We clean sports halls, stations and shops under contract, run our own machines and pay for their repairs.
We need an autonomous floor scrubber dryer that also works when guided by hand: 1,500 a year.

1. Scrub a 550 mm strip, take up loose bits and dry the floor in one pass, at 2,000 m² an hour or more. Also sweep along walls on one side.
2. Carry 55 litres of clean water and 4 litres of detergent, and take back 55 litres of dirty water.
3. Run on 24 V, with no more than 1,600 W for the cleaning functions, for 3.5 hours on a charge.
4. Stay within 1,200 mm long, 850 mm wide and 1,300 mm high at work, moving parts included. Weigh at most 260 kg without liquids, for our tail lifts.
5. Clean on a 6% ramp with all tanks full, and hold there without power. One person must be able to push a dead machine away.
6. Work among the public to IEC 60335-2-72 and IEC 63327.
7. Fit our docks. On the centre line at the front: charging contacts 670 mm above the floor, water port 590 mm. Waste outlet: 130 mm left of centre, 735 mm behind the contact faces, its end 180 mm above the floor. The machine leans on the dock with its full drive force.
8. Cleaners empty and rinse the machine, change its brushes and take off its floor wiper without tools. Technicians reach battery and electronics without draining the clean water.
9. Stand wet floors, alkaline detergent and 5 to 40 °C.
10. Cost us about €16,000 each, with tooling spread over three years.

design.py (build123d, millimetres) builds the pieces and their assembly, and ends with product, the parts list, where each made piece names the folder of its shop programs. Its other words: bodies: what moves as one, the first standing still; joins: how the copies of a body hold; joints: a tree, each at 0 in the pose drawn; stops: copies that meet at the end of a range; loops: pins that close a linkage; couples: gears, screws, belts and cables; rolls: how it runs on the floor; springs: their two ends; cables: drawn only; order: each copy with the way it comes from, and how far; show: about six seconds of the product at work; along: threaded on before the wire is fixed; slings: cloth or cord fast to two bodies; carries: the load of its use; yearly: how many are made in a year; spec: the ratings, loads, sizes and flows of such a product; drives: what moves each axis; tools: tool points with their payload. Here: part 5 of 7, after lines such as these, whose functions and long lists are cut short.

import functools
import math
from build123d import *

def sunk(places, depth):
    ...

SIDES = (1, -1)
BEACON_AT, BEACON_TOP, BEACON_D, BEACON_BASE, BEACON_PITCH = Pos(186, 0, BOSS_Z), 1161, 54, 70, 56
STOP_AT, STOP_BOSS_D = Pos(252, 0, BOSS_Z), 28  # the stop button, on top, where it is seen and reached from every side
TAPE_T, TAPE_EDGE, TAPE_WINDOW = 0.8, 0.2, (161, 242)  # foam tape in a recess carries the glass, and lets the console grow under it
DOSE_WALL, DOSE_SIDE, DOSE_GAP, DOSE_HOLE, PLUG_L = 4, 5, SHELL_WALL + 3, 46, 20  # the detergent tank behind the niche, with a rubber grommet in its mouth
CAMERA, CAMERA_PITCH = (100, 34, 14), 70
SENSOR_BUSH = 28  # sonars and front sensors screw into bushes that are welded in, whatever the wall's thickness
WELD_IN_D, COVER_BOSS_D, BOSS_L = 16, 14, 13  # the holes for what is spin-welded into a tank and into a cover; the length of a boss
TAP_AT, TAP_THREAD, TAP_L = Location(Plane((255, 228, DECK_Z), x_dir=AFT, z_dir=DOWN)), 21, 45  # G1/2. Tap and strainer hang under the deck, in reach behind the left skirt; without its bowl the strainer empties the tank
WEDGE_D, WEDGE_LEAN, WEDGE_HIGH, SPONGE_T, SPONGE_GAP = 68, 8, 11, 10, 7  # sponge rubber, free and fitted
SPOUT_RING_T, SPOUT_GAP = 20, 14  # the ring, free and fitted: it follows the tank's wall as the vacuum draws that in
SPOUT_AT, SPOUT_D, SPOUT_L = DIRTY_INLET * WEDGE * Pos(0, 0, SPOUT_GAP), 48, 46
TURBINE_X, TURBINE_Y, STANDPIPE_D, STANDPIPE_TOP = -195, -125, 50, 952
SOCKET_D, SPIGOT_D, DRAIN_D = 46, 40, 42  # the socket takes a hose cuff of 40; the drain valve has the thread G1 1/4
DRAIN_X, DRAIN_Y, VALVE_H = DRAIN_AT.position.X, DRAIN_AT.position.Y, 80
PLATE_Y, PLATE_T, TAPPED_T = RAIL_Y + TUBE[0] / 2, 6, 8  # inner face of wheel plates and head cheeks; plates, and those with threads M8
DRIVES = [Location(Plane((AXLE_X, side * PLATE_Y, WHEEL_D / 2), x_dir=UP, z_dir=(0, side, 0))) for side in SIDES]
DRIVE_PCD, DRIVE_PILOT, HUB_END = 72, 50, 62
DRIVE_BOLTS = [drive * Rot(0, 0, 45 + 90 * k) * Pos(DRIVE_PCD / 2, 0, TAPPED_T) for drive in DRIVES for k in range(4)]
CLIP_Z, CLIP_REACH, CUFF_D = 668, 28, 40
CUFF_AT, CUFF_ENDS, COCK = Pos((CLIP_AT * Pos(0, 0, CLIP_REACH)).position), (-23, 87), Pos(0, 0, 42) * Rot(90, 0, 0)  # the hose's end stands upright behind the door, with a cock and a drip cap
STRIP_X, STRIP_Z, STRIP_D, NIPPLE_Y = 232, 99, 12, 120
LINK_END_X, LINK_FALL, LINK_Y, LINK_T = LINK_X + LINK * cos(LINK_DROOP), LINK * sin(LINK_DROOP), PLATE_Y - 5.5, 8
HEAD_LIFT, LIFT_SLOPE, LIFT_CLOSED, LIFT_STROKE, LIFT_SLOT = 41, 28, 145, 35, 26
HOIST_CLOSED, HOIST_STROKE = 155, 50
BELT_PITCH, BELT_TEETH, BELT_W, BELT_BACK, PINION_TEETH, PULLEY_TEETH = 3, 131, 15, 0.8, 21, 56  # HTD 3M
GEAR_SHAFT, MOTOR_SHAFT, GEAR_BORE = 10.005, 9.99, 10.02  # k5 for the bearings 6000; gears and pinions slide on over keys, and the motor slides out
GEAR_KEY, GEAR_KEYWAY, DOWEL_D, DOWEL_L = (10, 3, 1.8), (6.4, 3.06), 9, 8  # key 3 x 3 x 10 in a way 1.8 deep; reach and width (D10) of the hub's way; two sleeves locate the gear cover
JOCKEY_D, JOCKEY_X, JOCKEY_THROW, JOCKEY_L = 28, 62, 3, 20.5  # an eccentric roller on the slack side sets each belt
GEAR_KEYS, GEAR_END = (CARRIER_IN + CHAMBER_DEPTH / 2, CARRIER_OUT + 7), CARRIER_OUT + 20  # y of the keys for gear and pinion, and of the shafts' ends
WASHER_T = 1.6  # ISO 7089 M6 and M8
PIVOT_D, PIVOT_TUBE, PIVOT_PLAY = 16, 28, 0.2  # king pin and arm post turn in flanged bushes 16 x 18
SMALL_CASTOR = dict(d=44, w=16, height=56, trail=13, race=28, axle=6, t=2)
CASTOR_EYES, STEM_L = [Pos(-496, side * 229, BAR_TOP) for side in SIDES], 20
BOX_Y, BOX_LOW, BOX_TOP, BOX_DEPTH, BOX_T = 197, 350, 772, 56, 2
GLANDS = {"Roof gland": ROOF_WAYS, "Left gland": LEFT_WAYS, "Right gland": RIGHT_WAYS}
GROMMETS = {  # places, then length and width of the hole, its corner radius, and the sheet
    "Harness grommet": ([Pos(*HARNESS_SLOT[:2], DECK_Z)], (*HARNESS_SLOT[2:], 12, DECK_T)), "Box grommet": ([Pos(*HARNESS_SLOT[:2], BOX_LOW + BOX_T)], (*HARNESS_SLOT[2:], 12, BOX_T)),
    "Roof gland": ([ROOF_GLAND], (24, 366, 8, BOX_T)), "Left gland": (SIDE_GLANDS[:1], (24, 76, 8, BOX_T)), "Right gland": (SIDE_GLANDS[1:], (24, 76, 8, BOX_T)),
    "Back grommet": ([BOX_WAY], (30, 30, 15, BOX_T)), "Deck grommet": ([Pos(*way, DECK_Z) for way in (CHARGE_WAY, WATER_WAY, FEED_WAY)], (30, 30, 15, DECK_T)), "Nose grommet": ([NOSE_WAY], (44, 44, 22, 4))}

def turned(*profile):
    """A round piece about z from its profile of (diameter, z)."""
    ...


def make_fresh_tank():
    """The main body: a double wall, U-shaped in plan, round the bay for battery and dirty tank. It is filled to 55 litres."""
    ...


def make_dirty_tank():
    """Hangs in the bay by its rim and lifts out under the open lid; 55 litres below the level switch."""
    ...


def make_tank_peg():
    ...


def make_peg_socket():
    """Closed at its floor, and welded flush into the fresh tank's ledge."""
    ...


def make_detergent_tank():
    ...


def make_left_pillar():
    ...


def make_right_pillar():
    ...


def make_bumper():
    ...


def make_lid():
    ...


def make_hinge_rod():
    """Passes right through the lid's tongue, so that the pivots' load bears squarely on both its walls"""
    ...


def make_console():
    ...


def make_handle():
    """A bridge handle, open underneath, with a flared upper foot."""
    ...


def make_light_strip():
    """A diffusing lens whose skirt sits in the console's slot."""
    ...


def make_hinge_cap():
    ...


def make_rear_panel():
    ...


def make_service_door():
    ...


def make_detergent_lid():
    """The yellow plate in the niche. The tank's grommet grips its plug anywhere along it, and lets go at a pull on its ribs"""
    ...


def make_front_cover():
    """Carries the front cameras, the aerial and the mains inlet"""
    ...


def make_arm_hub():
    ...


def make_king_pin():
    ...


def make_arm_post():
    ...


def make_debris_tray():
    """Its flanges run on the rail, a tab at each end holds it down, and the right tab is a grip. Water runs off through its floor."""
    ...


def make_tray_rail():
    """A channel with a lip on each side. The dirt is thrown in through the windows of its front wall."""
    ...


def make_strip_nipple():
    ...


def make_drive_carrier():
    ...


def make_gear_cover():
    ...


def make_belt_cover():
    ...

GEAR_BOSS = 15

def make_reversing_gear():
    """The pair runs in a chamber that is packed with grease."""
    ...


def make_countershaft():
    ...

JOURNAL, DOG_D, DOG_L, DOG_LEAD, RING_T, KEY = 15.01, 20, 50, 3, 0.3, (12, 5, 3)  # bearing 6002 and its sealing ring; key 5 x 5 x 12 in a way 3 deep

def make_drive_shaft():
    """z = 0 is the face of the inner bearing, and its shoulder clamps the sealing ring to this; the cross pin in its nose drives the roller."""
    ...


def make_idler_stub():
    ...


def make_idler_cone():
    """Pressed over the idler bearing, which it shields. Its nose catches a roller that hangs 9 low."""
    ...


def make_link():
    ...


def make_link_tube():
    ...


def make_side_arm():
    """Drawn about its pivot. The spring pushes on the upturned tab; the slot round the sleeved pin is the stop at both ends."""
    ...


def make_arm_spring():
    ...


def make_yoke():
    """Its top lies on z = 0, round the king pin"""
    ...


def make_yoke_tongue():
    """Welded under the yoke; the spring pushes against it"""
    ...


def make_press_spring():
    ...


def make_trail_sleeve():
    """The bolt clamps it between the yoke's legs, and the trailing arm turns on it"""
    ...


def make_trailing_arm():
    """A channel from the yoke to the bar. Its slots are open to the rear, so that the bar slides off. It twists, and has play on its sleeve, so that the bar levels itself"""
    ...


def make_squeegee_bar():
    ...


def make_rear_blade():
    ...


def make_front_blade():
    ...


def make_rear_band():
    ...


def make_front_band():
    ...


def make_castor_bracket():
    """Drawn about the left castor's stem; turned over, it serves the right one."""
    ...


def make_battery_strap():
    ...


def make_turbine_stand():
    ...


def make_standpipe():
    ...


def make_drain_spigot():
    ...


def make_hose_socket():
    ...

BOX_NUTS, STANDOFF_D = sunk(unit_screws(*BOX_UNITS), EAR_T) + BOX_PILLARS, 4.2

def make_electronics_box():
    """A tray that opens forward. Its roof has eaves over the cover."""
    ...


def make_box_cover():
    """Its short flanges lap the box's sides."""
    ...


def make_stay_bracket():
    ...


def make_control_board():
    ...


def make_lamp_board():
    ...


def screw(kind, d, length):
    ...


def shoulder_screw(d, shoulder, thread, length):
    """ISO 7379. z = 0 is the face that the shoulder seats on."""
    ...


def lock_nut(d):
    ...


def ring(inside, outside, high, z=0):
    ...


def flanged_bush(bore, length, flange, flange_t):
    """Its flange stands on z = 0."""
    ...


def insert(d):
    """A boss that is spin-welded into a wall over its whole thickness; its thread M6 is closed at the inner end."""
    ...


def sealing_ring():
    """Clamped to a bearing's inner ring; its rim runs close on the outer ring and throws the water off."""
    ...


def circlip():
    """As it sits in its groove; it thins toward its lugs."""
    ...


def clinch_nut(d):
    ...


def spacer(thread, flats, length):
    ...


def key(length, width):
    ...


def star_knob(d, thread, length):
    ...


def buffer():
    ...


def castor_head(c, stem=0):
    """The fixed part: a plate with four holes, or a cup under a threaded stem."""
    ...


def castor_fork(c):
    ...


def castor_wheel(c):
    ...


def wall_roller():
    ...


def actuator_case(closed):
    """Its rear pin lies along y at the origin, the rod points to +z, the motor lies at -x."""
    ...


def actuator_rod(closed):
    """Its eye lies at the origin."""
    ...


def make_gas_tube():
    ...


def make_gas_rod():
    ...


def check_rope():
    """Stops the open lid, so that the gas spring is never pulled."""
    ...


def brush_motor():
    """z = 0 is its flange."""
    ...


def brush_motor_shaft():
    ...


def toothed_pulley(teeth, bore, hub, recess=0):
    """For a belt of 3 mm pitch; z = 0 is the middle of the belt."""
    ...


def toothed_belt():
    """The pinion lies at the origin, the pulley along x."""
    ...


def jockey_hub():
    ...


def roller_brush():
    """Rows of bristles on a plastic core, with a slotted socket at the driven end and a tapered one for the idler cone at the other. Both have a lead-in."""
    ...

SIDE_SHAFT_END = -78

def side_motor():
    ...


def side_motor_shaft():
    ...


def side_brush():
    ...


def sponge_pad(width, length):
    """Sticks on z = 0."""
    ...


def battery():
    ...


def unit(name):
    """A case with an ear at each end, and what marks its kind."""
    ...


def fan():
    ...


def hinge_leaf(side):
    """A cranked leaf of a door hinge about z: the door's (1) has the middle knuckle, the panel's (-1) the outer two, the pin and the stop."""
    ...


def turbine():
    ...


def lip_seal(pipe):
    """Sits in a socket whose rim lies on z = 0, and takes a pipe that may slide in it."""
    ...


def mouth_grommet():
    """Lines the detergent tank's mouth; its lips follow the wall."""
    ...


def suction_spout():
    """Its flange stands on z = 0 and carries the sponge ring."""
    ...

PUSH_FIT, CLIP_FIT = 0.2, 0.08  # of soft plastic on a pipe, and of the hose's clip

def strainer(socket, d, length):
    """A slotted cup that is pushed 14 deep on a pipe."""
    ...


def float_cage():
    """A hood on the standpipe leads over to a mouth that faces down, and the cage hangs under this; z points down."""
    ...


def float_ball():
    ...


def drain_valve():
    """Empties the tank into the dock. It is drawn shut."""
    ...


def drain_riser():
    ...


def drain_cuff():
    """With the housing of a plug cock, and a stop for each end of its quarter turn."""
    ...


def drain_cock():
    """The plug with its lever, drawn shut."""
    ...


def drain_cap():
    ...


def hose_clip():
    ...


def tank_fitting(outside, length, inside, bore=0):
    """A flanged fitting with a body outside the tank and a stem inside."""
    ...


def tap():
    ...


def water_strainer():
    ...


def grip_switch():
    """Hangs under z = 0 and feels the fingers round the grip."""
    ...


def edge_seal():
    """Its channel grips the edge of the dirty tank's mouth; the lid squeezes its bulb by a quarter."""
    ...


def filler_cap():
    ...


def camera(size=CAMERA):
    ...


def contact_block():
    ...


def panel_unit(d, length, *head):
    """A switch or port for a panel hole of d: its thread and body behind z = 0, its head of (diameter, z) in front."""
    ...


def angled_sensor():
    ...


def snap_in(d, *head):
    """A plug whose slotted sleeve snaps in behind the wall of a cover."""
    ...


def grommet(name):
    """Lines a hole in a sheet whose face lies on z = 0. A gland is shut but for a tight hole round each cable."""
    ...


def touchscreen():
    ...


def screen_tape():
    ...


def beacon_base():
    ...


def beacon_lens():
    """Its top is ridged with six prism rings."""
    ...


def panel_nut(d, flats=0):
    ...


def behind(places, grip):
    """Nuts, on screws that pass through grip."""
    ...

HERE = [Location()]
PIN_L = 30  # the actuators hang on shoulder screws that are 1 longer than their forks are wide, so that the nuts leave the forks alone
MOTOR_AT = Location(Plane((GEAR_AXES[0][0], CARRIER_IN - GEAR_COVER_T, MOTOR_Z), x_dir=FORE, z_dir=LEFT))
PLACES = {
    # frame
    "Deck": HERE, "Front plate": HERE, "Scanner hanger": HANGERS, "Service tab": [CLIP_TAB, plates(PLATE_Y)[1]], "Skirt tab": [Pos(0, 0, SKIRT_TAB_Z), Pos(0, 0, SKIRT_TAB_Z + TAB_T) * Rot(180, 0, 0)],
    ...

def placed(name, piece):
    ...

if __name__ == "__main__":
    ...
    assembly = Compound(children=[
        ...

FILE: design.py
        *placed("Strip nipple", make_strip_nipple()),  # Strip nipple

        *placed("Strip plug", turned((0, -8), (STRIP_D - 3, -8), (STRIP_D - 2 + PUSH_FIT, -7), (STRIP_D - 2 + PUSH_FIT, 0), (0, 0))),  # Strip plug
        *placed("Debris tray", make_debris_tray()),  # Debris tray
        *placed("Tray pad", sponge_pad(22, 22)),  # Tray pad
        *placed("Tray rail", make_tray_rail()),  # Tray rail
        *placed("Rail screw", screw("button", 4, 12)),  # Rail screw
        *placed("Rail nut", clinch_nut(4)),  # Rail nut
        *placed("Drive carrier", make_drive_carrier()),  # Drive carrier
        *placed("Belt cover", make_belt_cover()),  # Belt cover
        *placed("Gear cover", make_gear_cover()),  # Gear cover
        *placed("Brush motor", brush_motor()),  # Brush motor
        *placed("Brush motor shaft", brush_motor_shaft()),  # Brush motor shaft
        *placed("Motor washer", ring(6.4, 12, WASHER_T)),  # Motor washer
        *placed("Motor screw", screw("cap", 6, 30)),  # Motor screw
        *placed("Reversing gear", make_reversing_gear()),  # Reversing gear
        *placed("Countershaft", make_countershaft()),  # Countershaft
        *placed("Dowel sleeve", ring(6.5, DOWEL_D + 0.01, DOWEL_L)),  # Dowel sleeve
        *placed("Gear key", key(*GEAR_KEY[:2])),  # Gear key
        *placed("Gear bearing cone", ring(10, 15.1, 8)),  # Gear bearing cone
        *placed("Gear bearing cup", ring(15.7, 26, 8)),  # Gear bearing cup
        *placed("Cover bearing cone", ring(10, 15.1, 8)),  # Cover bearing cone
        *placed("Cover bearing cup", ring(15.7, 26, 8)),  # Cover bearing cup
        *placed("Pinion", toothed_pulley(PINION_TEETH, GEAR_BORE, GEAR_BOSS)),  # Pinion
        *placed("Pinion washer", ring(4.3, 12, 1)),  # Pinion washer
        *placed("Pinion screw", screw("button", 4, 8)),  # Pinion screw
        *placed("Pulley", toothed_pulley(PULLEY_TEETH, JOURNAL + 0.02, DOG_D, 20.5)),  # Pulley
        *placed("Belt", toothed_belt()),  # Belt
        *placed("Jockey hub", jockey_hub()),  # Jockey hub
        *placed("Jockey roller", ring(18.1, JOCKEY_D, JOCKEY_L - 3.4, 2.7)),  # Jockey roller
        *placed("Jockey screw", screw("button", 6, 35)),  # Jockey screw
        *placed("Belt cover washer", ring(5.3, 10, 1)),  # Belt cover washer
        *placed("Belt cover screw", screw("button", 5, 10)),  # Belt cover screw
        *placed("Pulley key", key(*KEY[:2])),  # Pulley key
        *placed("Pulley washer", ring(6.4, 18, 1.6)),  # Pulley washer
        *placed("Pulley screw", screw("cap", 6, 12)),  # Pulley screw
        *placed("Drive shaft", make_drive_shaft()),  # Drive shaft
        *placed("Sealing ring", sealing_ring()),  # Sealing ring
        *placed("Dog pin", turned((3.6, 0), (5.4, 0), (6.08, 1), (6.08, 35), (5.4, 36), (3.6, 36))),  # Dog pin
        *placed("Shaft spacer", ring(15.1, 20, 2)),  # Shaft spacer
        *placed("Shaft bearing cone", ring(15, 20.4, 9)),  # Shaft bearing cone
        *placed("Shaft bearing cup", ring(21, 32, 9)),  # Shaft bearing cup
        *placed("Bearing circlip", circlip()),  # Bearing circlip
        *placed("Roller brush", roller_brush()),  # Roller brush
        *placed("Idler stub", make_idler_stub()),  # Idler stub
        *placed("Stub screw", screw("button", 6, 12)),  # Stub screw
        *placed("Idler bearing cone", ring(15, 20.4, 9)),  # Idler bearing cone
        *placed("Idler bearing cup", ring(21, 32, 9)),  # Idler bearing cup
        *placed("Idler cone", make_idler_cone()),  # Idler cone
        *placed("Carrier washer", ring(6.4, 12, WASHER_T)),  # Carrier washer
        *placed("Carrier screw", screw("cap", 6, 35)),  # Carrier screw
        *placed("Carrier foot screw", screw("cap", 6, 35)),  # Carrier foot screw
        *placed("Carrier foot nut", lock_nut(6)),  # Carrier foot nut
        *placed("Retainer knob", star_knob(32, 6, 12)),  # Retainer knob
        *placed("Wall roller", wall_roller()),  # Wall roller
        *placed("Wall roller pin", shoulder_screw(8, 20, 6, 11)),  # Wall roller pin
        *placed("Wall roller nut", lock_nut(6)),  # Wall roller nut
        *placed("Arm post", make_arm_post()),  # Arm post
        *placed("Side arm", make_side_arm()),  # Side arm
        *placed("Arm hub", make_arm_hub()),  # Arm hub
        *placed("Arm bush", flanged_bush(PIVOT_D, 11, 24, 1)),  # Arm bush
        *placed("Arm washer", ring(6.4, 25, 1.5)),  # Arm washer
        *placed("Arm screw", screw("button", 6, 12)),  # Arm screw
        *placed("Arm buffer", turned((0, -12), (6, -12), (6, 0), (15, 0), (15, 15), (0, 15))),  # Arm buffer
        *placed("Arm buffer nut", lock_nut(6)),  # Arm buffer nut
        *placed("Arm spring", make_arm_spring()),  # Arm spring
        *placed("Spring seat", screw("cap", 8, 16)),  # Spring seat
        *placed("Side motor", side_motor()),  # Side motor
        *placed("Side motor shaft", side_motor_shaft()),  # Side motor shaft
        *placed("Side brush", side_brush()),  # Side brush
        *placed("Side motor screw", screw("button", 5, 12)),  # Side motor screw
        *placed("Side brush knob", star_knob(25, 5, 12)),  # Side brush knob
        *placed("Lower link", make_link()),  # Lower link
        *placed("Upper link", make_link()),  # Upper link
        *placed("Link tube", make_link_tube()),  # Link tube
        *placed("Link bush", flanged_bush(10, LINK_T, 18, 1)),  # Link bush
        *placed("Link screw", shoulder_screw(10, 10, 8, 13)),  # Link screw
        *placed("Lift actuator", actuator_case(LIFT_CLOSED)),  # Lift actuator
        *placed("Lift rod", actuator_rod(LIFT_CLOSED)),  # Lift rod
        *placed("Eye pin", shoulder_screw(6, PIN_L, 5, 9.5)),  # Eye pin
        *placed("Eye washer", ring(5.3, 10, 1)),  # Eye washer
        *placed("Eye nut", lock_nut(5)),  # Eye nut
        *placed("Head pin", shoulder_screw(6, PIN_L, 5, 9.5)),  # Head pin
        *placed("Head pin washer", ring(5.3, 10, 1)),  # Head pin washer
        *placed("Head pin nut", lock_nut(5)),  # Head pin nut
        *placed("King bush", flanged_bush(PIVOT_D, 11, 24, 1)),  # King bush
        *placed("Yoke", make_yoke()),  # Yoke
        *placed("Yoke tongue", make_yoke_tongue()),  # Yoke tongue
        *placed("Press spring", make_press_spring()),  # Press spring
        *placed("Spring pilot", turned((0, -12), (6, -12), (6, 0), (20, 0), (20, 6), (16, 10), (0, 10))),  # Spring pilot
        *placed("Pilot nut", lock_nut(6)),  # Pilot nut
        *placed("King pin", make_king_pin()),  # King pin
        *placed("King washer", ring(6.4, 25, 1.5)),  # King washer
        *placed("King screw", screw("button", 6, 12)),  # King screw
        *placed("Trail washer", ring(8.4, 16, WASHER_T)),  # Trail washer
        *placed("Trail bolt", screw("cap", 8, 100)),  # Trail bolt
        *placed("Trail sleeve", make_trail_sleeve()),  # Trail sleeve
        *placed("Trail nut", lock_nut(8)),  # Trail nut
        *placed("Trailing arm", make_trailing_arm()),  # Trailing arm
        *placed("Squeegee bar", make_squeegee_bar()),  # Squeegee bar
        *placed("Rear blade", make_rear_blade()),  # Rear blade
        *placed("Front blade", make_front_blade()),  # Front blade
        *placed("Rear band", make_rear_band()),  # Rear band
        *placed("Front band", make_front_band()),  # Front band
        *placed("Blade screw", screw("button", 5, 12)),  # Blade screw
        *placed("Bar knob", star_knob(40, 8, 12)),  # Bar knob
        *placed("Castor bracket", make_castor_bracket()),  # Castor bracket
        *placed("Bracket screw", screw("button", 6, 12)),  # Bracket screw
        *placed("Small castor head", castor_head(SMALL_CASTOR, STEM_L)),  # Small castor head
        *placed("Setting nut", panel_nut(8, 13)),  # Setting nut
        *placed("Small castor fork", castor_fork(SMALL_CASTOR)),  # Small castor fork
        *placed("Small castor wheel", castor_wheel(SMALL_CASTOR)),  # Small castor wheel
        *placed("Hoist actuator", actuator_case(HOIST_CLOSED)),  # Hoist actuator
        *placed("Hoist rod", actuator_rod(HOIST_CLOSED)),  # Hoist rod
        *placed("Hoist pin", shoulder_screw(6, PIN_L, 5, 9.5)),  # Hoist pin
        *placed("Hoist nut", lock_nut(5)),  # Hoist nut
        *placed("Harness grommet", grommet("Harness grommet")),  # Harness grommet
        *placed("Box grommet", grommet("Box grommet")),  # Box grommet
        *placed("Roof gland", grommet("Roof gland")),  # Roof gland
        *placed("Left gland", grommet("Left gland")),  # Left gland
        *placed("Right gland", grommet("Right gland")),  # Right gland
        *placed("Back grommet", grommet("Back grommet")),  # Back grommet
        *placed("Deck grommet", grommet("Deck grommet")),  # Deck grommet
        *placed("Nose grommet", grommet("Nose grommet")),  # Nose grommet
        *placed("Earth screw", screw("button", 6, 8)),  # Earth screw
        *placed("Battery", battery()),  # Battery
        *placed("Battery pad", sponge_pad(100, 370)),  # Battery pad
        *placed("Stop pad", sponge_pad(18, 280)),  # Stop pad
        *placed("Strap pad", sponge_pad(100, 160)),  # Strap pad
        *placed("Battery strap", make_battery_strap()),  # Battery strap
        *placed("Turbine stand", make_turbine_stand()),  # Turbine stand
        *placed("Deck screw", screw("button", 6, 10)),  # Deck screw
        *placed("Turbine buffer", buffer()),  # Turbine buffer
        *placed("Turbine", turbine()),  # Turbine
        *placed("Turbine screw", screw("button", 4, 8)),  # Turbine screw
        *placed("Turbine seal", lip_seal(STANDPIPE_D)),  # Turbine seal
        *placed("Electronics box", make_electronics_box()),  # Electronics box
        *placed("Box cover", make_box_cover()),  # Box cover
        *placed("Box screw", screw("button", 4, 8)),  # Box screw
        *placed("Box nut", clinch_nut(4)),  # Box nut
        *placed("Cover pillar", spacer(4, 7, BOX_DEPTH)),  # Cover pillar
        *placed("Box cover screw", screw("button", 4, 8)),  # Box cover screw
        *placed("Board post", ring(3, STANDOFF_D, 6 + BOX_T)),  # Board post
        *placed("Control board", make_control_board()),  # Control board
        *placed("Board screw", screw("button", 3, 6)),  # Board screw
        *placed("Computer", unit("Computer")),  # Computer
        *placed("Modem", unit("Modem")),  # Modem
        *placed("Converter", unit("Converter")),  # Converter
        *placed("Safety controller", unit("Safety controller")),  # Safety controller
        *placed("Traction controller", unit("Traction controller")),  # Traction controller
        *placed("Brush controller", unit("Brush controller")),  # Brush controller
        *placed("Contactor", unit("Contactor")),  # Contactor
        *placed("Precharge resistor", unit("Precharge resistor")),  # Precharge resistor
        *placed("Isolator", unit("Isolator")),  # Isolator
        *placed("Fan", fan()),  # Fan
        *placed("Fan screw", screw("button", 4, 30)),  # Fan screw
        *placed("Fuse holder", unit("Fuse holder")),  # Fuse holder
        *placed("Turbine relay", unit("Turbine relay")),  # Turbine relay
        *placed("Water pump", unit("Water pump")),  # Water pump
        *placed("Water valve", unit("Water valve")),  # Water valve
        *placed("Dosing pump", unit("Dosing pump")),  # Dosing pump
        *placed("Flow meter", unit("Flow meter")),  # Flow meter
        *placed("Meter screw", screw("button", 4, 8)),  # Meter screw
        *placed("Front scanner", unit("Front scanner")),  # Front scanner
        *placed("Rear scanner", unit("Rear scanner")),  # Rear scanner
        *placed("Charger", unit("Charger")),  # Charger
        *placed("Main fuses", unit("Main fuses")),  # Main fuses
        *placed("Dock relay", unit("Dock relay")),  # Dock relay
        *placed("Box unit screw", screw("button", 4, 8)),  # Box unit screw
        *placed("Deck unit screw", screw("button", 4, 8)),  # Deck unit screw
        *placed("Scanner screw", screw("button", 4, 8)),  # Scanner screw
        *placed("Fresh tank", make_fresh_tank()),  # Fresh tank
        *placed("Body insert", insert(WELD_IN_D)),  # Body insert
        *placed("Body screw", screw("button", 6, 16)),  # Body screw
        *placed("Tap", tap()),  # Tap
        *placed("Strainer", water_strainer()),  # Strainer
        *placed("Fill nipple", tank_fitting(12, 25, 5, 9)),  # Fill nipple
        *placed("Filler neck", turned((44, -5), (50, -5), (50, 0), (54, 0), (54, 20), (44, 20))),  # Filler neck
        *placed("Filler cap", filler_cap()),  # Filler cap
        *placed("Level switch", tank_fitting(20, 12, 45)),  # Level switch
        *placed("Peg socket", make_peg_socket()),  # Peg socket
        *placed("Dirty tank", make_dirty_tank()),  # Dirty tank
        *placed("Tank peg", make_tank_peg()),  # Tank peg
        *placed("Hose socket", make_hose_socket()),  # Hose socket
        *placed("Suction spout", suction_spout()),  # Suction spout
        *placed("Spout ring", ring(42, WEDGE_D - 2, SPOUT_RING_T, -SPOUT_RING_T)),  # Spout ring
        *placed("Spout nut", panel_nut(SPOUT_D, 58)),  # Spout nut
        *placed("Drain spigot", make_drain_spigot()),  # Drain spigot
        *placed("Rinse nozzle", tank_fitting(8, 22, 20, 5)),  # Rinse nozzle
        *placed("Debris basket", strainer(SOCKET_D - PUSH_FIT, 90, 140)),  # Debris basket
        *placed("Drain valve", drain_valve()),  # Drain valve
        *placed("Drain riser", drain_riser()),  # Drain riser
        *placed("Drain seal", lip_seal(SPIGOT_D)),  # Drain seal
        *placed("Drain cuff", drain_cuff()),  # Drain cuff
        *placed("Drain cock", drain_cock()),  # Drain cock
        *placed("Drain cap", drain_cap()),  # Drain cap
        *placed("Hose clip", hose_clip()),  # Hose clip
        *placed("Clip screw", screw("button", 6, 10)),  # Clip screw
        *placed("Standpipe", make_standpipe()),  # Standpipe
        *placed("Float cage", float_cage()),  # Float cage
        *placed("Float ball", float_ball()),  # Float ball
        *placed("Lid seal", edge_seal()),  # Lid seal
        *placed("Lid", make_lid()),  # Lid
        *placed("Hinge rod", make_hinge_rod()),  # Hinge rod
        *placed("Lid pivot", shoulder_screw(10, 12, 8, 13)),  # Lid pivot
        *placed("Lid bush", flanged_bush(10, PLATE_T, 18, 1)),  # Lid bush
        *placed("Lid shim", ring(10.5, 20, 2)),  # Lid shim
        *placed("Hinge cap", make_hinge_cap()),  # Hinge cap
        *placed("Hinge cap screw", screw("button", 5, 8)),  # Hinge cap screw
        *placed("Lid plug", snap_in(14, (22, 0), (19, 3))),  # Lid plug
        *placed("Beacon base", beacon_base()),  # Beacon base
        *placed("Beacon lens", beacon_lens()),  # Beacon lens
        *placed("Beacon screw", screw("tapping", 2.9, 9.5)),  # Beacon screw
        *placed("Stop boss", ring(22, STOP_BOSS_D, 10, -10)),  # Stop boss
        *placed("Stop button", panel_unit(22, 32, (28, 0), (28, 5), (18, 5), (18, 10), (30, 10), (30, 17), (22, 21))),  # Stop button
        *placed("Lid insert", insert(COVER_BOSS_D)),  # Lid insert
        *placed("Stay bracket", make_stay_bracket()),  # Stay bracket
        *placed("Stay screw", screw("button", 6, 12)),  # Stay screw
        *placed("Stay tube", make_gas_tube()),  # Stay tube
        *placed("Stay rod", make_gas_rod()),  # Stay rod
        *placed("Check rope", check_rope()),  # Check rope
        *placed("Stay pin", shoulder_screw(8, 12, 6, 11)),  # Stay pin
        *placed("Stay nut", lock_nut(6)),  # Stay nut
        *placed("Left pillar", make_left_pillar()),  # Left pillar
        *placed("Right pillar", make_right_pillar()),  # Right pillar
        *placed("Left pillar insert", insert(COVER_BOSS_D)),  # Left pillar insert
        *placed("Right pillar insert", insert(COVER_BOSS_D)),  # Right pillar insert
        *placed("Pillar screw", screw("button", 6, 12)),  # Pillar screw
        *placed("Skirt screw", screw("button", 6, 16)),  # Skirt screw
        *placed("Bumper", make_bumper()),  # Bumper
        *placed("Bumper insert", insert(COVER_BOSS_D)),  # Bumper insert
        *placed("Bumper screw", screw("button", 6, 12)),  # Bumper screw
        *placed("Sensor bush", ring(22, SENSOR_BUSH, 10, -10)),  # Sensor bush
        *placed("Sonar", panel_unit(22, 18, (26, 0), (24, 2))),  # Sonar
        *placed("Drop sensor", panel_unit(22, 24, (26, 0), (24, 2))),  # Drop sensor
        *placed("Front cover", make_front_cover()),  # Front cover
        *placed("Front cover washer", ring(6.4, 12, WASHER_T)),  # Front cover washer
        *placed("Front cover screw", screw("button", 6, 12)),  # Front cover screw
        *placed("Front camera", camera()),  # Front camera
        *placed("Dock contacts", contact_block()),  # Dock contacts
        *placed("Contact screw", screw("button", 4, 10)),  # Contact screw
        *placed("Front camera screw", screw("button", 4, 8)),  # Front camera screw
        *placed("Aerial", panel_unit(22, 14, (36, 0), (34, 12), (26, 18))),  # Aerial
        *placed("Fill valve", panel_unit(22, 55, (44, 0), (44, 14), (30, 14), (16, 4))),  # Fill valve
        *placed("Mains inlet", panel_unit(22, 36, (36, 0), (36, 16), (32, 20))),  # Mains inlet
        *placed("Port nut", panel_nut(22)),  # Port nut
        *placed("Console", make_console()),  # Console
        *placed("Console washer", ring(6.4, 12, WASHER_T)),  # Console washer
        *placed("Console screw", screw("button", 6, 12)),  # Console screw
        *placed("Handle", make_handle()),  # Handle
        *placed("Handle washer", ring(5.3, 15, 1.2)),  # Handle washer
        *placed("Handle screw", screw("tapping", 4.8, 16)),  # Handle screw
        *placed("Grip switch", grip_switch()),  # Grip switch
        *placed("Grip screw", screw("tapping", 2.9, 9.5)),  # Grip screw
        *placed("Screen tape", screen_tape()),  # Screen tape
        *placed("Touchscreen", touchscreen()),  # Touchscreen
        *placed("Light strip", make_light_strip()),  # Light strip
        *placed("Lamp board", make_lamp_board()),  # Lamp board
        *placed("Lamp screw", screw("tapping", 2.9, 9.5)),  # Lamp screw
        *placed("Power button", panel_unit(16, 22, (19, 0), (18, 2))),  # Power button
        *placed("Button nut", panel_nut(16)),  # Button nut
        *placed("Rear panel", make_rear_panel()),  # Rear panel
        *placed("Rear panel washer", ring(6.4, 12, WASHER_T)),  # Rear panel washer
        *placed("Rear panel screw", screw("button", 6, 12)),  # Rear panel screw
        *placed("Rear camera", camera()),  # Rear camera
        *placed("Rear camera screw", screw("button", 4, 8)),  # Rear camera screw
        *placed("Key switch", panel_unit(19, 30, (24, 0), (22, 4))),  # Key switch
        *placed("Key switch nut", panel_nut(19)),  # Key switch nut
        *placed("Rear drop sensor", angled_sensor()),  # Rear drop sensor
        *placed("Service door", make_service_door()),  # Service door
        *placed("Panel leaf", hinge_leaf(-1)),  # Panel leaf
        *placed("Door leaf", hinge_leaf(1)),  # Door leaf
        *placed("Leaf screw", screw("tapping", 2.9, 9.5)),  # Leaf screw
        *placed("Detergent tank", make_detergent_tank()),  # Detergent tank
        *placed("Detergent insert", insert(WELD_IN_D)),  # Detergent insert
        *placed("Detergent screw", screw("button", 6, 16)),  # Detergent screw
        *placed("Dosing nipple", tank_fitting(4, 25, DOSE_WALL, 2.5)),  # Dosing nipple
        *placed("Mouth grommet", mouth_grommet()),  # Mouth grommet
        *placed("Detergent lid", make_detergent_lid()),  # Detergent lid
    ])

# ---------------------------------------------------------------- the product


def every(*names):
    return [f"{name}-{k + 1}" for name in names for k in range(len(PLACES[name]))]


def nth(k, *names):
    return [f"{name}-{k + 1}" for name in names]


def xyz(point):
    return [round(v, 3) for v in (point.position if isinstance(point, Location) else Vector(point))]


def made(material, finish, *names, **more):
    return {name: {"folder": name.lower().replace(" ", "_"), "material": material, "finish": finish, **more} for name in names}


def standard(size, *names, **more):
    return {name: {"bought": size, **more} for name in names}


def bought(what, material, finish, grams, *names, **more):
    return standard(what, *names, material=material, finish=finish, grams=grams, **more)


PITCH = {3: 0.5, 4: 0.7, 5: 0.8, 6: 1, 8: 1.25, 16: 1, 19: 1, TAP_THREAD: 1.814, 22: 1, CUFF_D: 3, DRAIN_D: 2.309, 48: 2, 54: 4}


def thread(d, places, length, male=False):
    """Threads of a bought piece, from each place down its z axis."""
    return [{"male": male, "d": d, "pitch": PITCH[d], "from": xyz(place), "to": xyz(place * Pos(0, 0, -length))} for place in places]


def panel_part(what, finish, grams, name, d, **more):
    return bought(what, "PA6", finish, grams, name, threads=thread(d, HERE, 12, True), **more)


DARK, SILVER, BLACK, YELLOW, COATED, ZINC, STAINLESS = "#45484c plastic", "#b9bdc1 plastic", "#18191b plastic", "#f0c400 plastic", "#202124 paint", "zinc steel", "stainless steel"
FRAME_PIECES = ("Deck", "Front plate", "Scanner hanger", "Service tab", "Skirt tab", "Rail", "Deck beam", "Cable guard", "Post", "Cross tube", "Pivot beam", "King tube", "Wheel plate", "Castor cheek", "Castor plate", "Hinge lug", "Pillar tab", "Outlet plate", "Battery stop",
                "Dock gusset", "Dock plate", "Spout bracket")
GEARMOTOR = "brushless gear motor 24 V 280 W, planetary gearbox 26:1, with encoder and spring brake with hand release and release switch"
LIFT_ACTUATOR, HOIST_ACTUATOR = (f"linear actuator 24 V 750 N, {stroke} mm stroke, self-locking, with end switches" for stroke in (LIFT_STROKE, HOIST_STROKE))
RELEASE, FLOAT, SEALED = "lever for two Bowden cables, with a detent at each end", "push-on float shut-off for pipe 50, with cage and ball 56", " 2RS stainless"
BRUSH_MOTOR, SIDE_MOTOR = "DC motor 24 V 600 W 3600 rpm with fan", "worm gear motor 24 V 50 W 110 rpm"
WHEEL, BIG_CASTOR, LITTLE_CASTOR = "polyurethane drive wheel 200 x 50 with keyed bore 20", "swivel castor 100 x 32, plate 100 x 85, 150 kg", "swivel castor 44 x 16 with stem M8"
STAY = "gas spring with eyes 8/18, stroke 80, length 245, 300 N"
COCK_CUFF, DOOR_HINGE = "hose end 32 with quarter-turn cock and thread 40", "concealed hinge 40 with a detent shut and at 110 degrees"
JOCKEY, LOCKED = "stainless eccentric tension roller 28 x 17, sealed ball bearing, throw 3, bore 6", " with locking patch"
MOUNT_HOLES = [Pos(side * CAMERA_PITCH / 2, 0, 0) * Rot(180, 0, 0) for side in SIDES]
UNIT_DATA = {  # what each is sold as, and its grams
    "Computer": ("fanless navigation computer 12 V 40 W with IMU", 1100), "Modem": ("LTE and WLAN modem 12 V 3 W", 90), "Converter": ("DC-DC converter 24 V to 12 V 100 W", 250),
    "Safety controller": ("safety controller 24 V 5 W, two channels, with contactor monitoring", 400),
    "Traction controller": ("brushless controller 24 V, two channels of 35 A with current limit, with brake outputs and two-channel safe torque off", 850),
    "Brush controller": ("DC motor controller 24 V, channels limited to 40 A and 4 A, with soft start, jam cut-off and CAN", 220),
    "Contactor": ("DC contactor 24 V 150 A with mirror contact", 420), "Precharge resistor": ("wirewound resistor 22 ohm 25 W", 20), "Isolator": ("rotary battery isolator 48 V 200 A, lockable", 240),
    "Fuse holder": ("fuse holder 32 V, five ways: 50, 40, 10, 10 and 3 A", 80), "Turbine relay": ("power relay 24 V 70 A", 45), "Flow meter": ("Hall flow meter 5 V, 0.3 to 6 l/min, barbs 12", 45),
    "Water pump": ("diaphragm pump 24 V 30 W 3 l/min", 650), "Water valve": ("solenoid valve 24 V 6 W", 120), "Dosing pump": ("peristaltic pump 24 V 5 W", 130),
    "Front scanner": ("safety laser scanner 24 V 4 W, 270 degrees", 300), "Rear scanner": ("safety laser scanner 24 V 4 W, 270 degrees", 300), "Charger": ("battery charger 100-240 V to 24 V 30 A, with drive-inhibit contact", 2600),
    "Main fuses": ("sealed fuse block 32 V with strip fuses 125, 60 and 40 A", 190), "Dock relay": ("sealed power relay 24 V 70 A", 50)}

pieces = {
    **made("mild steel S235", COATED, *FRAME_PIECES, "Head plate", "Head cheek", "Head rib", "Motor saddle", "Head lug", "Arm post", "End plate", "Retainer", "Upper link", "Link tube", "Lower link", "Side arm", "Arm hub", "Battery strap", "Turbine stand"),
    **made("mild steel S235", COATED, "Frame lug", folder="lug"),
    **made("mild steel S235", ZINC, "Yoke", "Yoke tongue", "King pin", "Trailing arm", "Castor bracket", "Stay bracket"),
    **made("galvanised steel DX51D", ZINC, "Electronics box", "Box cover"),
    **made("stainless steel 304", STAINLESS, "Water strip", "Strip nipple", "Rear band", "Front band", "Arm spring", "Press spring", "Trail sleeve", "Tray rail"),
    **made("stainless steel 303", STAINLESS, "Drive shaft", "Idler stub", "Countershaft", "Hinge rod"), **made("acetal (POM)", BLACK, "Idler cone"),
    **made("case-hardening steel 16MnCr5", "blackened steel", "Reversing gear"),
    **made("aluminium A356", "aluminium", "Drive carrier", "Squeegee bar"), **made("aluminium 6061-T6", "aluminium", "Gear cover"),
    **made("HDPE", SILVER, "Fresh tank"), **made("HDPE", DARK, "Dirty tank", "Lid", "Left pillar", "Right pillar", "Bumper", "Hose socket", "Standpipe", "Drain spigot", "Detergent tank", "Tank peg", "Peg socket"),
    **made("ABS", BLACK, "Rear panel", "Service door", "Front cover", "Hinge cap"), **made("PA6-GF30", BLACK, "Console", "Handle"),
    **made("PP-GF30", BLACK, "Head housing"), **made("PP", BLACK, "Belt cover", "Debris tray"), **made("PP", YELLOW, "Detergent lid"), **made("PC", "#2f9bff plastic", "Light strip"),
    **made("rubber NR", "#3a3431 rubber", "Rear blade", "Front blade"), **made("FR4", "green", "Control board", "Lamp board"),
    # screws, nuts, washers, pins and bearings
    **standard("ISO4762 M8x20" + LOCKED, "Drive bolt"), **standard("ISO4762 M8x25" + LOCKED, "Wheel screw"), **standard("ISO4762 M8x100", "Trail bolt"), **standard("ISO4017 M8x12" + LOCKED, "Castor bolt"),
    **standard("ISO4762 M8x16" + LOCKED, "Spring seat"), **standard("ISO4762 M6x12" + LOCKED, "Pulley screw"), **standard("ISO4762 M6x30 A2" + LOCKED, "Motor screw"), **standard("ISO4762 M6x35" + LOCKED, "Carrier screw"),
    **standard("ISO4762 M6x35", "Carrier foot screw"), **standard("ISO4762 M6x55", "Lug bolt"),
    **standard("ISO7380 M6x12 A2" + LOCKED, "Stub screw", "Bracket screw", "Arm screw", "King screw"), **standard("ISO7380 M6x12", "Stay screw", "Pillar screw", "Bumper screw"), **standard("ISO7380 M6x35 A2" + LOCKED, "Jockey screw"),
    **standard("ISO7380 M6x16 A2", "Body screw", "Detergent screw", "Skirt screw"), **standard("ISO7380 M6x10" + LOCKED, "Deck screw", "Release screw", "Clip screw"), **standard("ISO7380 M6x8 with toothed washer", "Earth screw"),
    **standard("ISO7380 M6x12 A2", "Front cover screw", "Console screw", finish="blackened steel"), **standard("ISO7089 M6 A2", "Front cover washer", "Console washer", finish="blackened steel"),
    **standard("ISO7380 M6x12 A2", "Rear panel screw", finish=STAINLESS), **standard("ISO7089 M6 A2", "Rear panel washer", finish=STAINLESS), **standard("ISO7380 M4x12 A2" + LOCKED, "Rail screw"), **standard("ISO7380 M4x8 A2" + LOCKED, "Pinion screw"),
    **standard("ISO7380 M5x12 A2" + LOCKED, "Blade screw", "Side motor screw"), **standard("ISO7380 M5x10 A2" + LOCKED, "Belt cover screw"), **standard("ISO7380 M5x8", "Hinge cap screw"), **standard("ISO7380 M3x6", "Board screw"),
    **standard("ISO7380 M4x8" + LOCKED, "Turbine screw", "Box screw", "Box cover screw", "Box unit screw", "Deck unit screw", "Scanner screw", "Meter screw", "Front camera screw", "Rear camera screw"),
    **standard("ISO7380 M4x10 A2" + LOCKED, "Contact screw"), **standard("ISO7380 M4x30" + LOCKED, "Fan screw"), **standard("ISO7089 M8", "Trail washer"),
    **standard("TAPPING 5.5x16", "Hood screw"), **standard("TAPPING 4.8x16", "Handle screw"), **standard("TAPPING 2.9x9.5", "Lamp screw", "Beacon screw", "Grip screw", "Leaf screw"),
    **standard("ISO7040 M6", "Stay nut", "Carrier foot nut", "Arm buffer nut", "Lug nut", "Wall roller nut", "Pilot nut"), **standard("ISO7040 M5", "Head pin nut", "Eye nut", "Hoist nut"), **standard("ISO7040 M8", "Trail nut"), **standard("ISO4035 M8", "Setting nut"),
    **standard("CLINCH M6", "Ear nut"), **standard("CLINCH M4", "Box nut"), **standard("STANDOFF M3x8", "Board post"), **standard("ISO7089 M6", "Motor washer", "Carrier washer", "Lug washer"), **standard("ISO7089 M5", "Belt cover washer", "Head pin washer", "Eye washer"),
    **bought("spring pin DIN 1481 6 x 36", "stainless steel 304", STAINLESS, 5, "Dog pin"), **bought("large washer ISO7093 M5, 15 x 1.2", "steel", ZINC, 1.5, "Handle washer"),
    **bought("hardened stainless self-clinching nut M4 for stainless sheet", "stainless steel 420", STAINLESS, 0.6, "Rail nut", threads=thread(4, [Pos(0, 0, 2)], 2.9)),
    **standard("BEARING 6000" + SEALED, "Gear bearing cone", "Gear bearing cup", "Cover bearing cone", "Cover bearing cup"), **standard("BEARING 6002" + SEALED, "Shaft bearing cone", "Shaft bearing cup", "Idler bearing cone", "Idler bearing cup"),
    **bought("bore circlip DIN 472 32 x 1.2, groove 33.7 x 1.3", "spring steel", "blackened steel", 2.3, "Bearing circlip"),
    **bought("metal shield ring for the outer ring of a bearing 6002", "stainless steel 304", STAINLESS, 1.5, "Sealing ring"), **bought("dowel sleeve 9 x 6.5 x 8", "steel", "steel", 2, "Dowel sleeve"),
    **bought("parallel key DIN6885 3 x 3 x 10", "steel", "steel", 0.7, "Gear key"), **bought("large washer ISO7093 M4, 12 x 1", "stainless steel 304", STAINLESS, 0.8, "Pinion washer"),
    **bought("shoulder screw ISO7379 6 x 30, M5", "steel", "blackened steel", 11, "Head pin", "Eye pin", "Hoist pin", threads=thread(5, HERE, 9.5, True)),
    **bought("spring guide 20 x 10 with stud M6 x 12", "stainless steel 303", STAINLESS, 26, "Spring pilot", threads=thread(6, HERE, 12, True)),
    **bought("shaft end washer M8, 28 x 5", "steel", ZINC, 22, "Wheel washer"), **bought("large washer ISO7093 M6, 18 x 1.6", "steel", ZINC, 3, "Pulley washer"), **bought("penny washer M6, 25 x 1.5", "steel", ZINC, 5, "Arm washer", "King washer"),
    **bought("support washer DIN988 15 x 21 x 2", "steel", "steel", 2, "Shaft spacer"), **bought("parallel key DIN6885 6 x 6 x 32", "steel", "steel", 9, "Wheel key"), **bought("parallel key DIN6885 5 x 5 x 12", "steel", "steel", 2, "Pulley key"),
    **bought("shoulder screw ISO7379 10 x 10, M8," + LOCKED, "steel", "blackened steel", 21, "Link screw", threads=thread(8, HERE, 13, True)),
    **bought("shoulder screw ISO7379 10 x 12, M8," + LOCKED, "steel", "blackened steel", 22, "Lid pivot", threads=thread(8, HERE, 13, True)),
    **bought("shoulder screw ISO7379 10 x 20, M8," + LOCKED, "stainless steel 304", STAINLESS, 27, "Tip roller pin", threads=thread(8, HERE, 13, True)),
    **bought("shoulder screw ISO7379 8 x 20, M6," + LOCKED, "stainless steel 304", STAINLESS, 16, "Wall roller pin", threads=thread(6, HERE, 11, True)),
    **bought("shoulder screw ISO7379 8 x 12, M6", "steel", "blackened steel", 12, "Stay pin", threads=thread(6, HERE, 11, True)),
    **{name: {"bought": f"plastic bearing sleeve with collar, {size}", "material": "acetal (POM)", "finish": BLACK, "grams": 1} for name, size in (("Arm bush", "16 x 18 x 12"), ("King bush", "16 x 18 x 12"), ("Link bush", "10 x 12 x 9"), ("Lid bush", "10 x 12 x 7"))},
    **bought("nylon thrust washer 10.5 x 20, chosen 1 to 3 thick", "PA6", BLACK, 0.5, "Lid shim"),
    **bought("spin-weld boss 16 with a closed brass thread M6", "HDPE", BLACK, 5, "Body insert", "Detergent insert", threads=thread(6, HERE, BOSS_L - 2)),
    **bought("spin-weld boss 14 with a closed brass thread M6", "HDPE", BLACK, 4, "Lid insert", "Left pillar insert", "Right pillar insert", "Bumper insert", threads=thread(6, HERE, BOSS_L - 2)),
    **bought("spin-weld bush 28 with thread M22 x 1", "HDPE", BLACK, 2, "Stop boss", "Sensor bush", threads=thread(22, HERE, 10)),
    **bought("hexagon standoff M4 x 56, male and female", "steel", ZINC, 17, "Cover pillar", threads=thread(4, HERE, 4, True) + thread(4, [Pos(0, 0, BOX_DEPTH)], 8)),
    **bought("star knob 32 with stud M6 x 12", "PA6", YELLOW, 14, "Retainer knob", threads=thread(6, HERE, 12, True)), **bought("star knob 40 with stud M8 x 12", "PA6", YELLOW, 25, "Bar knob", threads=thread(8, HERE, 12, True)),
    **bought("star knob 25 with stud M5 x 12," + LOCKED, "PA6", YELLOW, 8, "Side brush knob", threads=thread(5, HERE, 12, True)),
    **bought("stop pin 15 x 15 with a rubber sleeve and stud M6 x 12", "steel", "black rubber", 14, "Arm buffer", threads=thread(6, HERE, 12, True)),
    **bought("rubber buffer 15 x 15, M4 male and female", "rubber", "black rubber", 7, "Turbine buffer", threads=thread(4, HERE, 10, True) + thread(4, [Pos(0, 0, 15)], 5)),
    # drives and wheels
    **bought(GEARMOTOR, "steel", "steel", 2700, "Wheel gearbox", threads=thread(8, [DRIVES[0].inverse() * bolt for bolt in sunk(DRIVE_BOLTS[:4], TAPPED_T)], 18)),
    **bought(GEARMOTOR, "aluminium", COATED, 2500, "Wheel motor"), **bought(GEARMOTOR, "steel", ZINC, 900, "Wheel brake"), **bought(GEARMOTOR, "PA6", BLACK, 90, "Wheel encoder"),
    **bought(GEARMOTOR, "steel", "steel", 320, "Wheel shaft", threads=thread(8, [Pos(0, 0, HUB_END - 1)], 22)),
    **bought(GEARMOTOR, "steel", ZINC, 35, "Brake lever"), **bought(RELEASE, "steel", ZINC, 110, "Release base"), **bought(RELEASE, "PA6-GF30", YELLOW, 10, "Release lever"),
    **bought(WHEEL, "cast iron", COATED, 2300, "Wheel rim"), **bought(WHEEL, "polyurethane", "#4a4744 plastic", 600, "Tyre"),
    **bought(BIG_CASTOR, "steel", ZINC, 260, "Castor head"), **bought(BIG_CASTOR, "steel", ZINC, 330, "Castor fork"), **bought(BIG_CASTOR, "polyurethane", "#4a4744 plastic", 260, "Castor wheel"),
    **bought(LITTLE_CASTOR, "steel", ZINC, 30, "Small castor head", threads=thread(8, [Pos(0, 0, STEM_L)], STEM_L, True)), **bought(LITTLE_CASTOR, "steel", ZINC, 40, "Small castor fork"), **bought(LITTLE_CASTOR, "polyurethane", "#8d8f90 plastic", 25, "Small castor wheel"),
    **bought("guide roller 80 x 16, bore 8", "polyurethane", "#2b2c2e plastic", 80, "Wall roller"), **bought("polyamide wheel 50 x 18, bore 10, 100 kg", "PA6", BLACK, 40, "Tip roller"),
    **bought(BRUSH_MOTOR, "steel", COATED, 6200, "Brush motor", threads=thread(6, [Pos(x * 32, y * 32) for x in SIDES for y in SIDES], 12)), **bought(BRUSH_MOTOR, "steel", "steel", 85, "Brush motor shaft", threads=thread(4, [Pos(0, 0, GEAR_END - MOTOR_AT.position.Y)], 9)),
    **bought("timing pulley HTD 3M-15, 21 teeth, bore 10 with keyway", "stainless steel 303", STAINLESS, 35, "Pinion"), **bought("timing pulley HTD 3M-15, 56 teeth, bore 15 with keyway", "aluminium", "aluminium", 100, "Pulley"),
    **bought(JOCKEY, "stainless steel 304", STAINLESS, 35, "Jockey hub"), **bought(JOCKEY, "stainless steel 304", STAINLESS, 40, "Jockey roller"), **bought("timing belt HTD 393-3M-15", "rubber", "black rubber", 15, "Belt"), **bought("roller brush 100 x 550", "PP", "#b3231c plastic", 1300, "Roller brush"),
    **bought(SIDE_MOTOR, "steel", COATED, 900, "Side motor", threads=thread(5, [Pos(x * 14, y * 14) for x in SIDES for y in SIDES], 10)),

    **bought(SIDE_MOTOR, "steel", "steel", 38, "Side motor shaft", threads=thread(5, behind(HERE, -SIDE_SHAFT_END), 12)), **bought("side brush 210, bore 10 with flat", "PP", "#b4b0a6 plastic", 220, "Side brush"),
    **bought(LIFT_ACTUATOR, "aluminium", "aluminium", 930, "Lift actuator"), **bought(LIFT_ACTUATOR, "stainless steel 304", STAINLESS, 140, "Lift rod"),
    **bought(HOIST_ACTUATOR, "aluminium", "aluminium", 950, "Hoist actuator"), **bought(HOIST_ACTUATOR, "stainless steel 304", STAINLESS, 150, "Hoist rod"),
    **bought(STAY, "mild steel S235", "black paint", 98, "Stay tube"), **bought(STAY, "steel C35", "chrome", 68, "Stay rod"), **bought("braided cord 3 x 241 with a loop at each end, 8 kN", "cord", "black fabric", 3, "Check rope"),
    # electrics, water and air
    **{name: {"bought": what, "material": "aluminium" if grams > 800 else "PA6", "finish": BLACK, "grams": grams} for name, (what, grams) in UNIT_DATA.items()},
    **bought("lithium iron phosphate battery 25.6 V 80 Ah with protection, thermistors and a charge gauge on CAN", "ABS", DARK, 21000, "Battery"), **bought("bypass suction turbine 24 V 630 W with silencer and ducted motor cooling", "steel", ZINC, 2700, "Turbine"),
    **bought(f"die-cut frame of double-sided acrylic foam tape {TAPE_T}", "foam", "black rubber", 3, "Screen tape"),
    **bought("touchscreen 10 inch 12 V 8 W", "glass", "#0c1016 plastic", 850, "Touchscreen"), **panel_part("LTE and WLAN dome aerial, M22", BLACK, 40, "Aerial", 22),
    **bought("LED beacon 24 V 3 W", "PC", BLACK, 80, "Beacon base", threads=thread(BEACON_D - 6, [Pos(0, 0, 34)], 8, True)),
    **bought("screw-on dome 54 x 61", "PC", "#e9edf0 plastic", 30, "Beacon lens", threads=thread(BEACON_D - 6, [Pos(0, 0, 34)], 8)), **panel_part("ultrasonic sensor 5 V, M22", BLACK, 15, "Sonar", 22),
    **panel_part("optical floor-edge sensor 24 V 1 W, two safety outputs, M22", BLACK, 20, "Drop sensor", 22), **panel_part("optical floor-edge sensor 24 V 1 W, two safety outputs, M22 with angled head", BLACK, 25, "Rear drop sensor", 22),
    **bought("fan 24 V 3 W, 80 x 25, with guard and clip-on filter", "PA6", BLACK, 110, "Fan"), **bought("capacitive hold-to-run switch 24 V 0.5 W, two channels", "PA6", BLACK, 14, "Grip switch"),
    **bought("depth camera 5 V 3 W, USB", "aluminium", BLACK, 90, "Front camera", threads=thread(4, MOUNT_HOLES, 8)), **bought("depth camera 5 V 3 W, USB", "aluminium", "#c9ccce paint", 90, "Rear camera", threads=thread(4, MOUNT_HOLES, 8)),
    **bought("charging contact block, two poles, 24 V 60 A", "PA6", BLACK, 220, "Dock contacts", threads=thread(4, MOUNT_HOLES, 8)),
    **panel_part("emergency stop button 22, two break contacts, 24 V 2 A", "#8e1612 plastic", 40, "Stop button", 22), **panel_part("twin solenoid valve 24 V 2 x 6 W, fill and rinse, with docking cone and non-return", BLACK, 190, "Fill valve", 22),
    **panel_part("sealed mains inlet 250 V 10 A, three poles, with fuse and cap", BLACK, 40, "Mains inlet", 22),
    **panel_part("push button 16, 24 V 2 A", STAINLESS, 14, "Power button", 16), **panel_part("key switch 19, 24 V 2 A", STAINLESS, 35, "Key switch", 19),
    **{name: {"bought": f"panel nut M{d} x 1", "material": "brass", "finish": "nickel", "grams": 5, "threads": thread(d, [Pos(0, 0, 4)], 4)} for name, d in (("Port nut", 22), ("Button nut", 16), ("Key switch nut", 19))},
    **bought("weld-in stop cock G1/2", "HDPE", YELLOW, 22, "Tap", threads=thread(TAP_THREAD, [Pos(0, 0, TAP_L)], 12, True)),
    **bought("water strainer with bowl, G1/2 and barb 12", "PP", BLACK, 60, "Strainer", threads=thread(TAP_THREAD, [Pos(0, 0, TAP_L + 1)], 13)),
    **bought("weld-in hose nipple 12", "HDPE", BLACK, 6, "Fill nipple"), **bought("weld-in rinse nozzle, barb 8", "HDPE", BLACK, 8, "Rinse nozzle"),
    **bought("weld-in level switch 24 V 0.5 A", "HDPE", BLACK, 18, "Level switch"), **bought("weld-in filler neck 54", "HDPE", BLACK, 18, "Filler neck", threads=thread(54, [Pos(0, 0, 20)], 16, True)),
    **bought("vented filler cap 54", "PP", YELLOW, 30, "Filler cap", threads=thread(54, [Pos(0, 0, 20)], 16)),
    **bought("motor drain valve 24 V 5 W, G1 1/4 with gasket and barb 38", "PP", DARK, 380, "Drain valve", threads=thread(DRAIN_D, [Pos(0, 0, VALVE_H)], 18)),
    **bought("waste branch G1 1/4 with socket 50 and barb 32", "PP", DARK, 90, "Drain riser", threads=thread(DRAIN_D, HERE, 16, True)),
    **bought("lip seal for pipe 50 in socket 60", "rubber EPDM", "black rubber", 16, "Turbine seal"), **bought("lip seal for pipe 40 in socket 50", "rubber EPDM", "black rubber", 13, "Drain seal"),
    **bought(COCK_CUFF, "PP", BLACK, 70, "Drain cuff", threads=thread(CUFF_D, [Pos(0, 0, CUFF_ENDS[1])], 12, True)), **bought(COCK_CUFF, "PP", YELLOW, 30, "Drain cock"),
    **bought("flanged hose tail 38 with thread M48 x 2", "PVC", BLACK, 40, "Suction spout", threads=thread(SPOUT_D, [Pos(0, 0, 17)], 14, True)),
    **bought("back nut M48 x 2", "PP", BLACK, 5, "Spout nut", threads=thread(SPOUT_D, [Pos(0, 0, 4)], 4)), **bought(DOOR_HINGE, "PA6-GF30", BLACK, 6, "Panel leaf", "Door leaf"),
    **bought("screw cap 40 with gasket", "PP", YELLOW, 15, "Drain cap", threads=thread(CUFF_D, [Pos(0, 0, CUFF_ENDS[1])], 12)), **bought("pipe clip 40", "PP", BLACK, 8, "Hose clip"),
    **bought("weld-in hose nipple 4", "HDPE", BLACK, 3, "Dosing nipple"),
    **{name: {"bought": f"{'sealed cable entry' if name in GLANDS else 'open grommet'} {a} x {b} for sheet {t}", "material": "rubber EPDM", "finish": "black rubber", "grams": (a + b) // 20} for name, (_, (a, b, _, t)) in GROMMETS.items()},
    **{name: {"bought": f"self-adhesive closed-cell EPDM sponge {size} x {SPONGE_T}", "material": "foam", "finish": "black rubber", "grams": grams}
       for name, size, grams in (("Battery pad", "pad 100 x 370", 60), ("Stop pad", "pad 18 x 280", 8), ("Strap pad", "pad 100 x 160", 26), ("Tray pad", "pad 22 x 22", 1))},
    **bought(f"self-adhesive closed-cell EPDM sponge ring 42 x 66 x {SPOUT_RING_T}", "foam", "black rubber", 6, "Spout ring"),
    **bought("self-adhesive rubber strip 8 x 6", "rubber EPDM", "black rubber", 3, "Saddle strip"), **bought("lip grommet, bore 40, for hole 46 and walls of 3 to 5", "rubber EPDM", "black rubber", 6, "Mouth grommet"),
    **bought("push-on strainer basket 90 x 140", "PP", YELLOW, 70, "Debris basket"), **bought(FLOAT, "PP", BLACK, 85, "Float cage"), **bought(FLOAT, "PP", "#e9edf0 plastic", 22, "Float ball"), **bought("tube plug 10", "HDPE", BLACK, 0.6, "Strip plug"),
    **bought("push-on edge seal with sponge bulb, endless", "rubber EPDM", "black rubber", 190, "Lid seal"), **bought("hole plug 14 with head 22", "HDPE", BLACK, 2.5, "Lid plug"),
}

HANDS = ("left", "right")
ENDS = ("rear", "front")
bodies = {
    "frame": [],
    **{f"{hand} wheel": nth(k, "Wheel shaft", "Wheel key", "Wheel rim", "Tyre", "Wheel washer", "Wheel screw") for k, hand in enumerate(HANDS)},
    **{f"{hand} brake lever": nth(k, "Brake lever") for k, hand in enumerate(HANDS)}, "brake release": ["Release lever-1"], "float": ["Float ball-1"],
    "castor fork": ["Castor fork-1"], "castor wheel": ["Castor wheel-1"], **{f"{hand} tip roller": nth(k, "Tip roller") for k, hand in enumerate(HANDS)},
    "door": every("Service door", "Door leaf") + every("Leaf screw")[:4], "drain cock": ["Drain cock-1"],
    **{f"{hand} lower link": nth(k, "Lower link") + every("Link bush")[2 * k:2 * k + 2] for k, hand in enumerate(HANDS)},
    "upper links": every("Upper link", "Link tube") + every("Link bush")[4:],
    "lift actuator": ["Lift actuator-1"], "lift rod": every("Lift rod", "Head pin", "Head pin washer", "Head pin nut"),
    "head": every("Head plate", "Head cheek", "Head lug", "Head rib", "Motor saddle", "Saddle strip", "Ear nut", "Arm post", "Head housing", "Hood screw", "Water strip", "Strip nipple", "Strip plug", "Debris tray", "Tray pad", "Tray rail", "Rail screw", "Rail nut", "End plate", "Retainer", "Retainer knob", "Drive carrier", "Carrier washer", "Carrier screw",
                  "Carrier foot screw", "Carrier foot nut", "Gear cover", "Dowel sleeve", "Belt cover", "Belt cover washer", "Belt cover screw", "Belt", "Jockey hub", "Jockey screw", "Brush motor", "Motor washer", "Motor screw", "Gear bearing cup", "Cover bearing cup", "Shaft bearing cup", "Bearing circlip", "Idler stub", "Stub screw", "Idler bearing cone",
                  "Arm washer", "Arm screw", "Arm buffer", "Arm buffer nut", "Arm spring", "Wall roller nut") + every("Link screw")[1::2] + ["Spring seat-1", "Wall roller pin-3"],
    "brush rotor": nth(0, "Brush motor shaft", "Reversing gear", "Gear bearing cone", "Pinion", "Pinion washer", "Pinion screw") + every("Gear key")[::2],
    "countershaft": nth(1, "Reversing gear", "Gear bearing cone", "Pinion", "Pinion washer", "Pinion screw") + every("Gear key")[1::2] + every("Countershaft", "Cover bearing cone"),
    **{f"{end} roller": nth(k, "Roller brush", "Drive shaft", "Dog pin", "Sealing ring", "Shaft spacer", "Pulley", "Pulley key", "Pulley washer", "Pulley screw", "Idler bearing cup", "Idler cone") + every("Shaft bearing cone")[k::2] for k, end in enumerate(ENDS)},
    **{f"{end} jockey": nth(k, "Jockey roller") for k, end in enumerate(ENDS)},
    "side arm": every("Side arm", "Arm hub", "Arm bush", "Side motor", "Side motor screw") + ["Spring seat-2"], "side brush": every("Side motor shaft", "Side brush", "Side brush knob"),
    "yoke": every("Yoke", "Yoke tongue", "Press spring", "King pin", "King washer", "King screw", "Trail washer", "Trail bolt", "Trail sleeve", "Trail nut") + ["Spring pilot-2"], "hoist actuator": ["Hoist actuator-1"], "hoist rod": ["Hoist rod-1"],
    "squeegee": every("Trailing arm", "Squeegee bar", "Rear blade", "Front blade", "Rear band", "Front band", "Blade screw", "Bar knob", "Castor bracket", "Bracket screw", "Small castor head", "Setting nut", "Pilot nut") + every("Wall roller pin")[:2] + ["Spring pilot-1"],
    **{f"{hand} squeegee {part}": nth(k, f"Small castor {part}") for k, hand in enumerate(HANDS) for part in ("fork", "wheel")},
    **{f"{where} wall roller": nth(k, "Wall roller") for k, where in enumerate((*HANDS, "head"))},
    "lid": every("Lid", "Hinge rod", "Lid shim", "Lid pivot", "Lid plug", "Beacon base", "Beacon lens", "Beacon screw", "Stop boss", "Stop button", "Lid insert", "Stay bracket", "Stay screw") + nth(1, "Stay pin", "Stay nut"),
    "stay tube": ["Stay tube-1"], "stay rod": ["Stay rod-1"],
}


def join(how, copies, others):
    """Each of copies to its own one of others, which repeat."""
    return [[copy, others[k % len(others)], how] for k, copy in enumerate(copies)]


joins = [
    *join("weld", every("Rail", "Post", "Front plate", "Wheel plate", "Castor cheek", "Skirt tab", "Battery stop"), ["Deck-1"]),
    *join("weld", every("Wheel plate", "Scanner hanger"), every("Rail")), *join("weld", every("Service tab", "Spout bracket"), ["Post-1", "Rail-2"]), *join("weld", every("Dock gusset"), ["Dock plate-1"]),
    *join("weld", every("Rail", "Castor cheek", "Dock gusset") + every("Frame lug")[:2], ["Front plate-1"]), *join("weld", every("Cable guard"), every("Deck beam")),
    *[[beam, rail, "weld"] for beam in every("Deck beam") for rail in every("Rail")],
    *[[tube, post, "weld"] for tube in every("Cross tube") for post in every("Post")], *join("weld", every("Pillar tab"), ["Post-1", "Post-1", "Post-2", "Post-2"]),
    *join("weld", every("Wheel plate", "King tube", "Outlet plate"), ["Pivot beam-1"]), *join("weld", every("Castor cheek"), ["Castor plate-1"]), *join("weld", every("Frame lug")[2:], ["Cross tube-1", "Cross tube-1", "Cross tube-2"]),
    *join("weld", every("Head cheek", "Head lug", "Head rib", "Motor saddle", "Arm post"), ["Head plate-1"]), *join("weld", every("Head lug", "Motor saddle"), ["Head rib-1"]), ["Arm hub-1", "Side arm-1", "weld"], *join("weld", every("King pin", "Yoke tongue"), ["Yoke-1"]), ["Strip nipple-1", "Water strip-1", "weld"],
    *join("press", every("Strip plug"), ["Water strip-1"]), *join("press", every("King bush"), ["King tube-1"]), *join("press", every("Arm bush"), ["Arm hub-1"]),
    *join("weld", every("Upper link"), ["Link tube-1"]), *join("press", every("Link bush"), [link for link in every("Lower link", "Upper link") for _ in SIDES]), *join("press", every("Lid bush"), every("Hinge lug")),
    *join("press", ["Gear bearing cone-2", "Cover bearing cone-1"], ["Countershaft-1"]), *join("press", every("Idler cone"), every("Idler bearing cup")),
    *join("press", every("Gear bearing cup", "Shaft bearing cup", "Dowel sleeve"), ["Drive carrier-1"]), *join("press", every("Shaft bearing cone", "Dog pin"), every("Drive shaft")), *join("press", every("Idler bearing cone"), every("Idler stub")),
    *join("press", every("Ear nut"), ["Head plate-1"]), *join("press", every("Rail nut"), ["Tray rail-1"]), *join("press", every("Box nut", "Board post"), ["Electronics box-1"]),
    ["Hinge rod-1", "Lid-1", "press"], *join("weld", every("Lid insert", "Stop boss"), ["Lid-1"]), *join("weld", every("Bumper insert", "Sensor bush"), ["Bumper-1"]),
    *join("snap", every("Lid plug"), ["Lid-1"]), *join("snap", every("Bearing circlip"), ["Drive carrier-1"]),
    *join("weld", every("Left pillar insert"), ["Left pillar-1"]), *join("weld", every("Right pillar insert"), ["Right pillar-1"]),
    *join("weld", every("Tap", "Fill nipple", "Filler neck", "Body insert", "Peg socket") + ["Level switch-1"], ["Fresh tank-1"]), *join("weld", every("Hose socket", "Drain spigot", "Rinse nozzle", "Standpipe", "Tank peg") + ["Level switch-2"], ["Dirty tank-1"]),
    *join("weld", every("Detergent insert", "Dosing nipple"), ["Detergent tank-1"]), ["Detergent lid-1", "Mouth grommet-1", "press"],
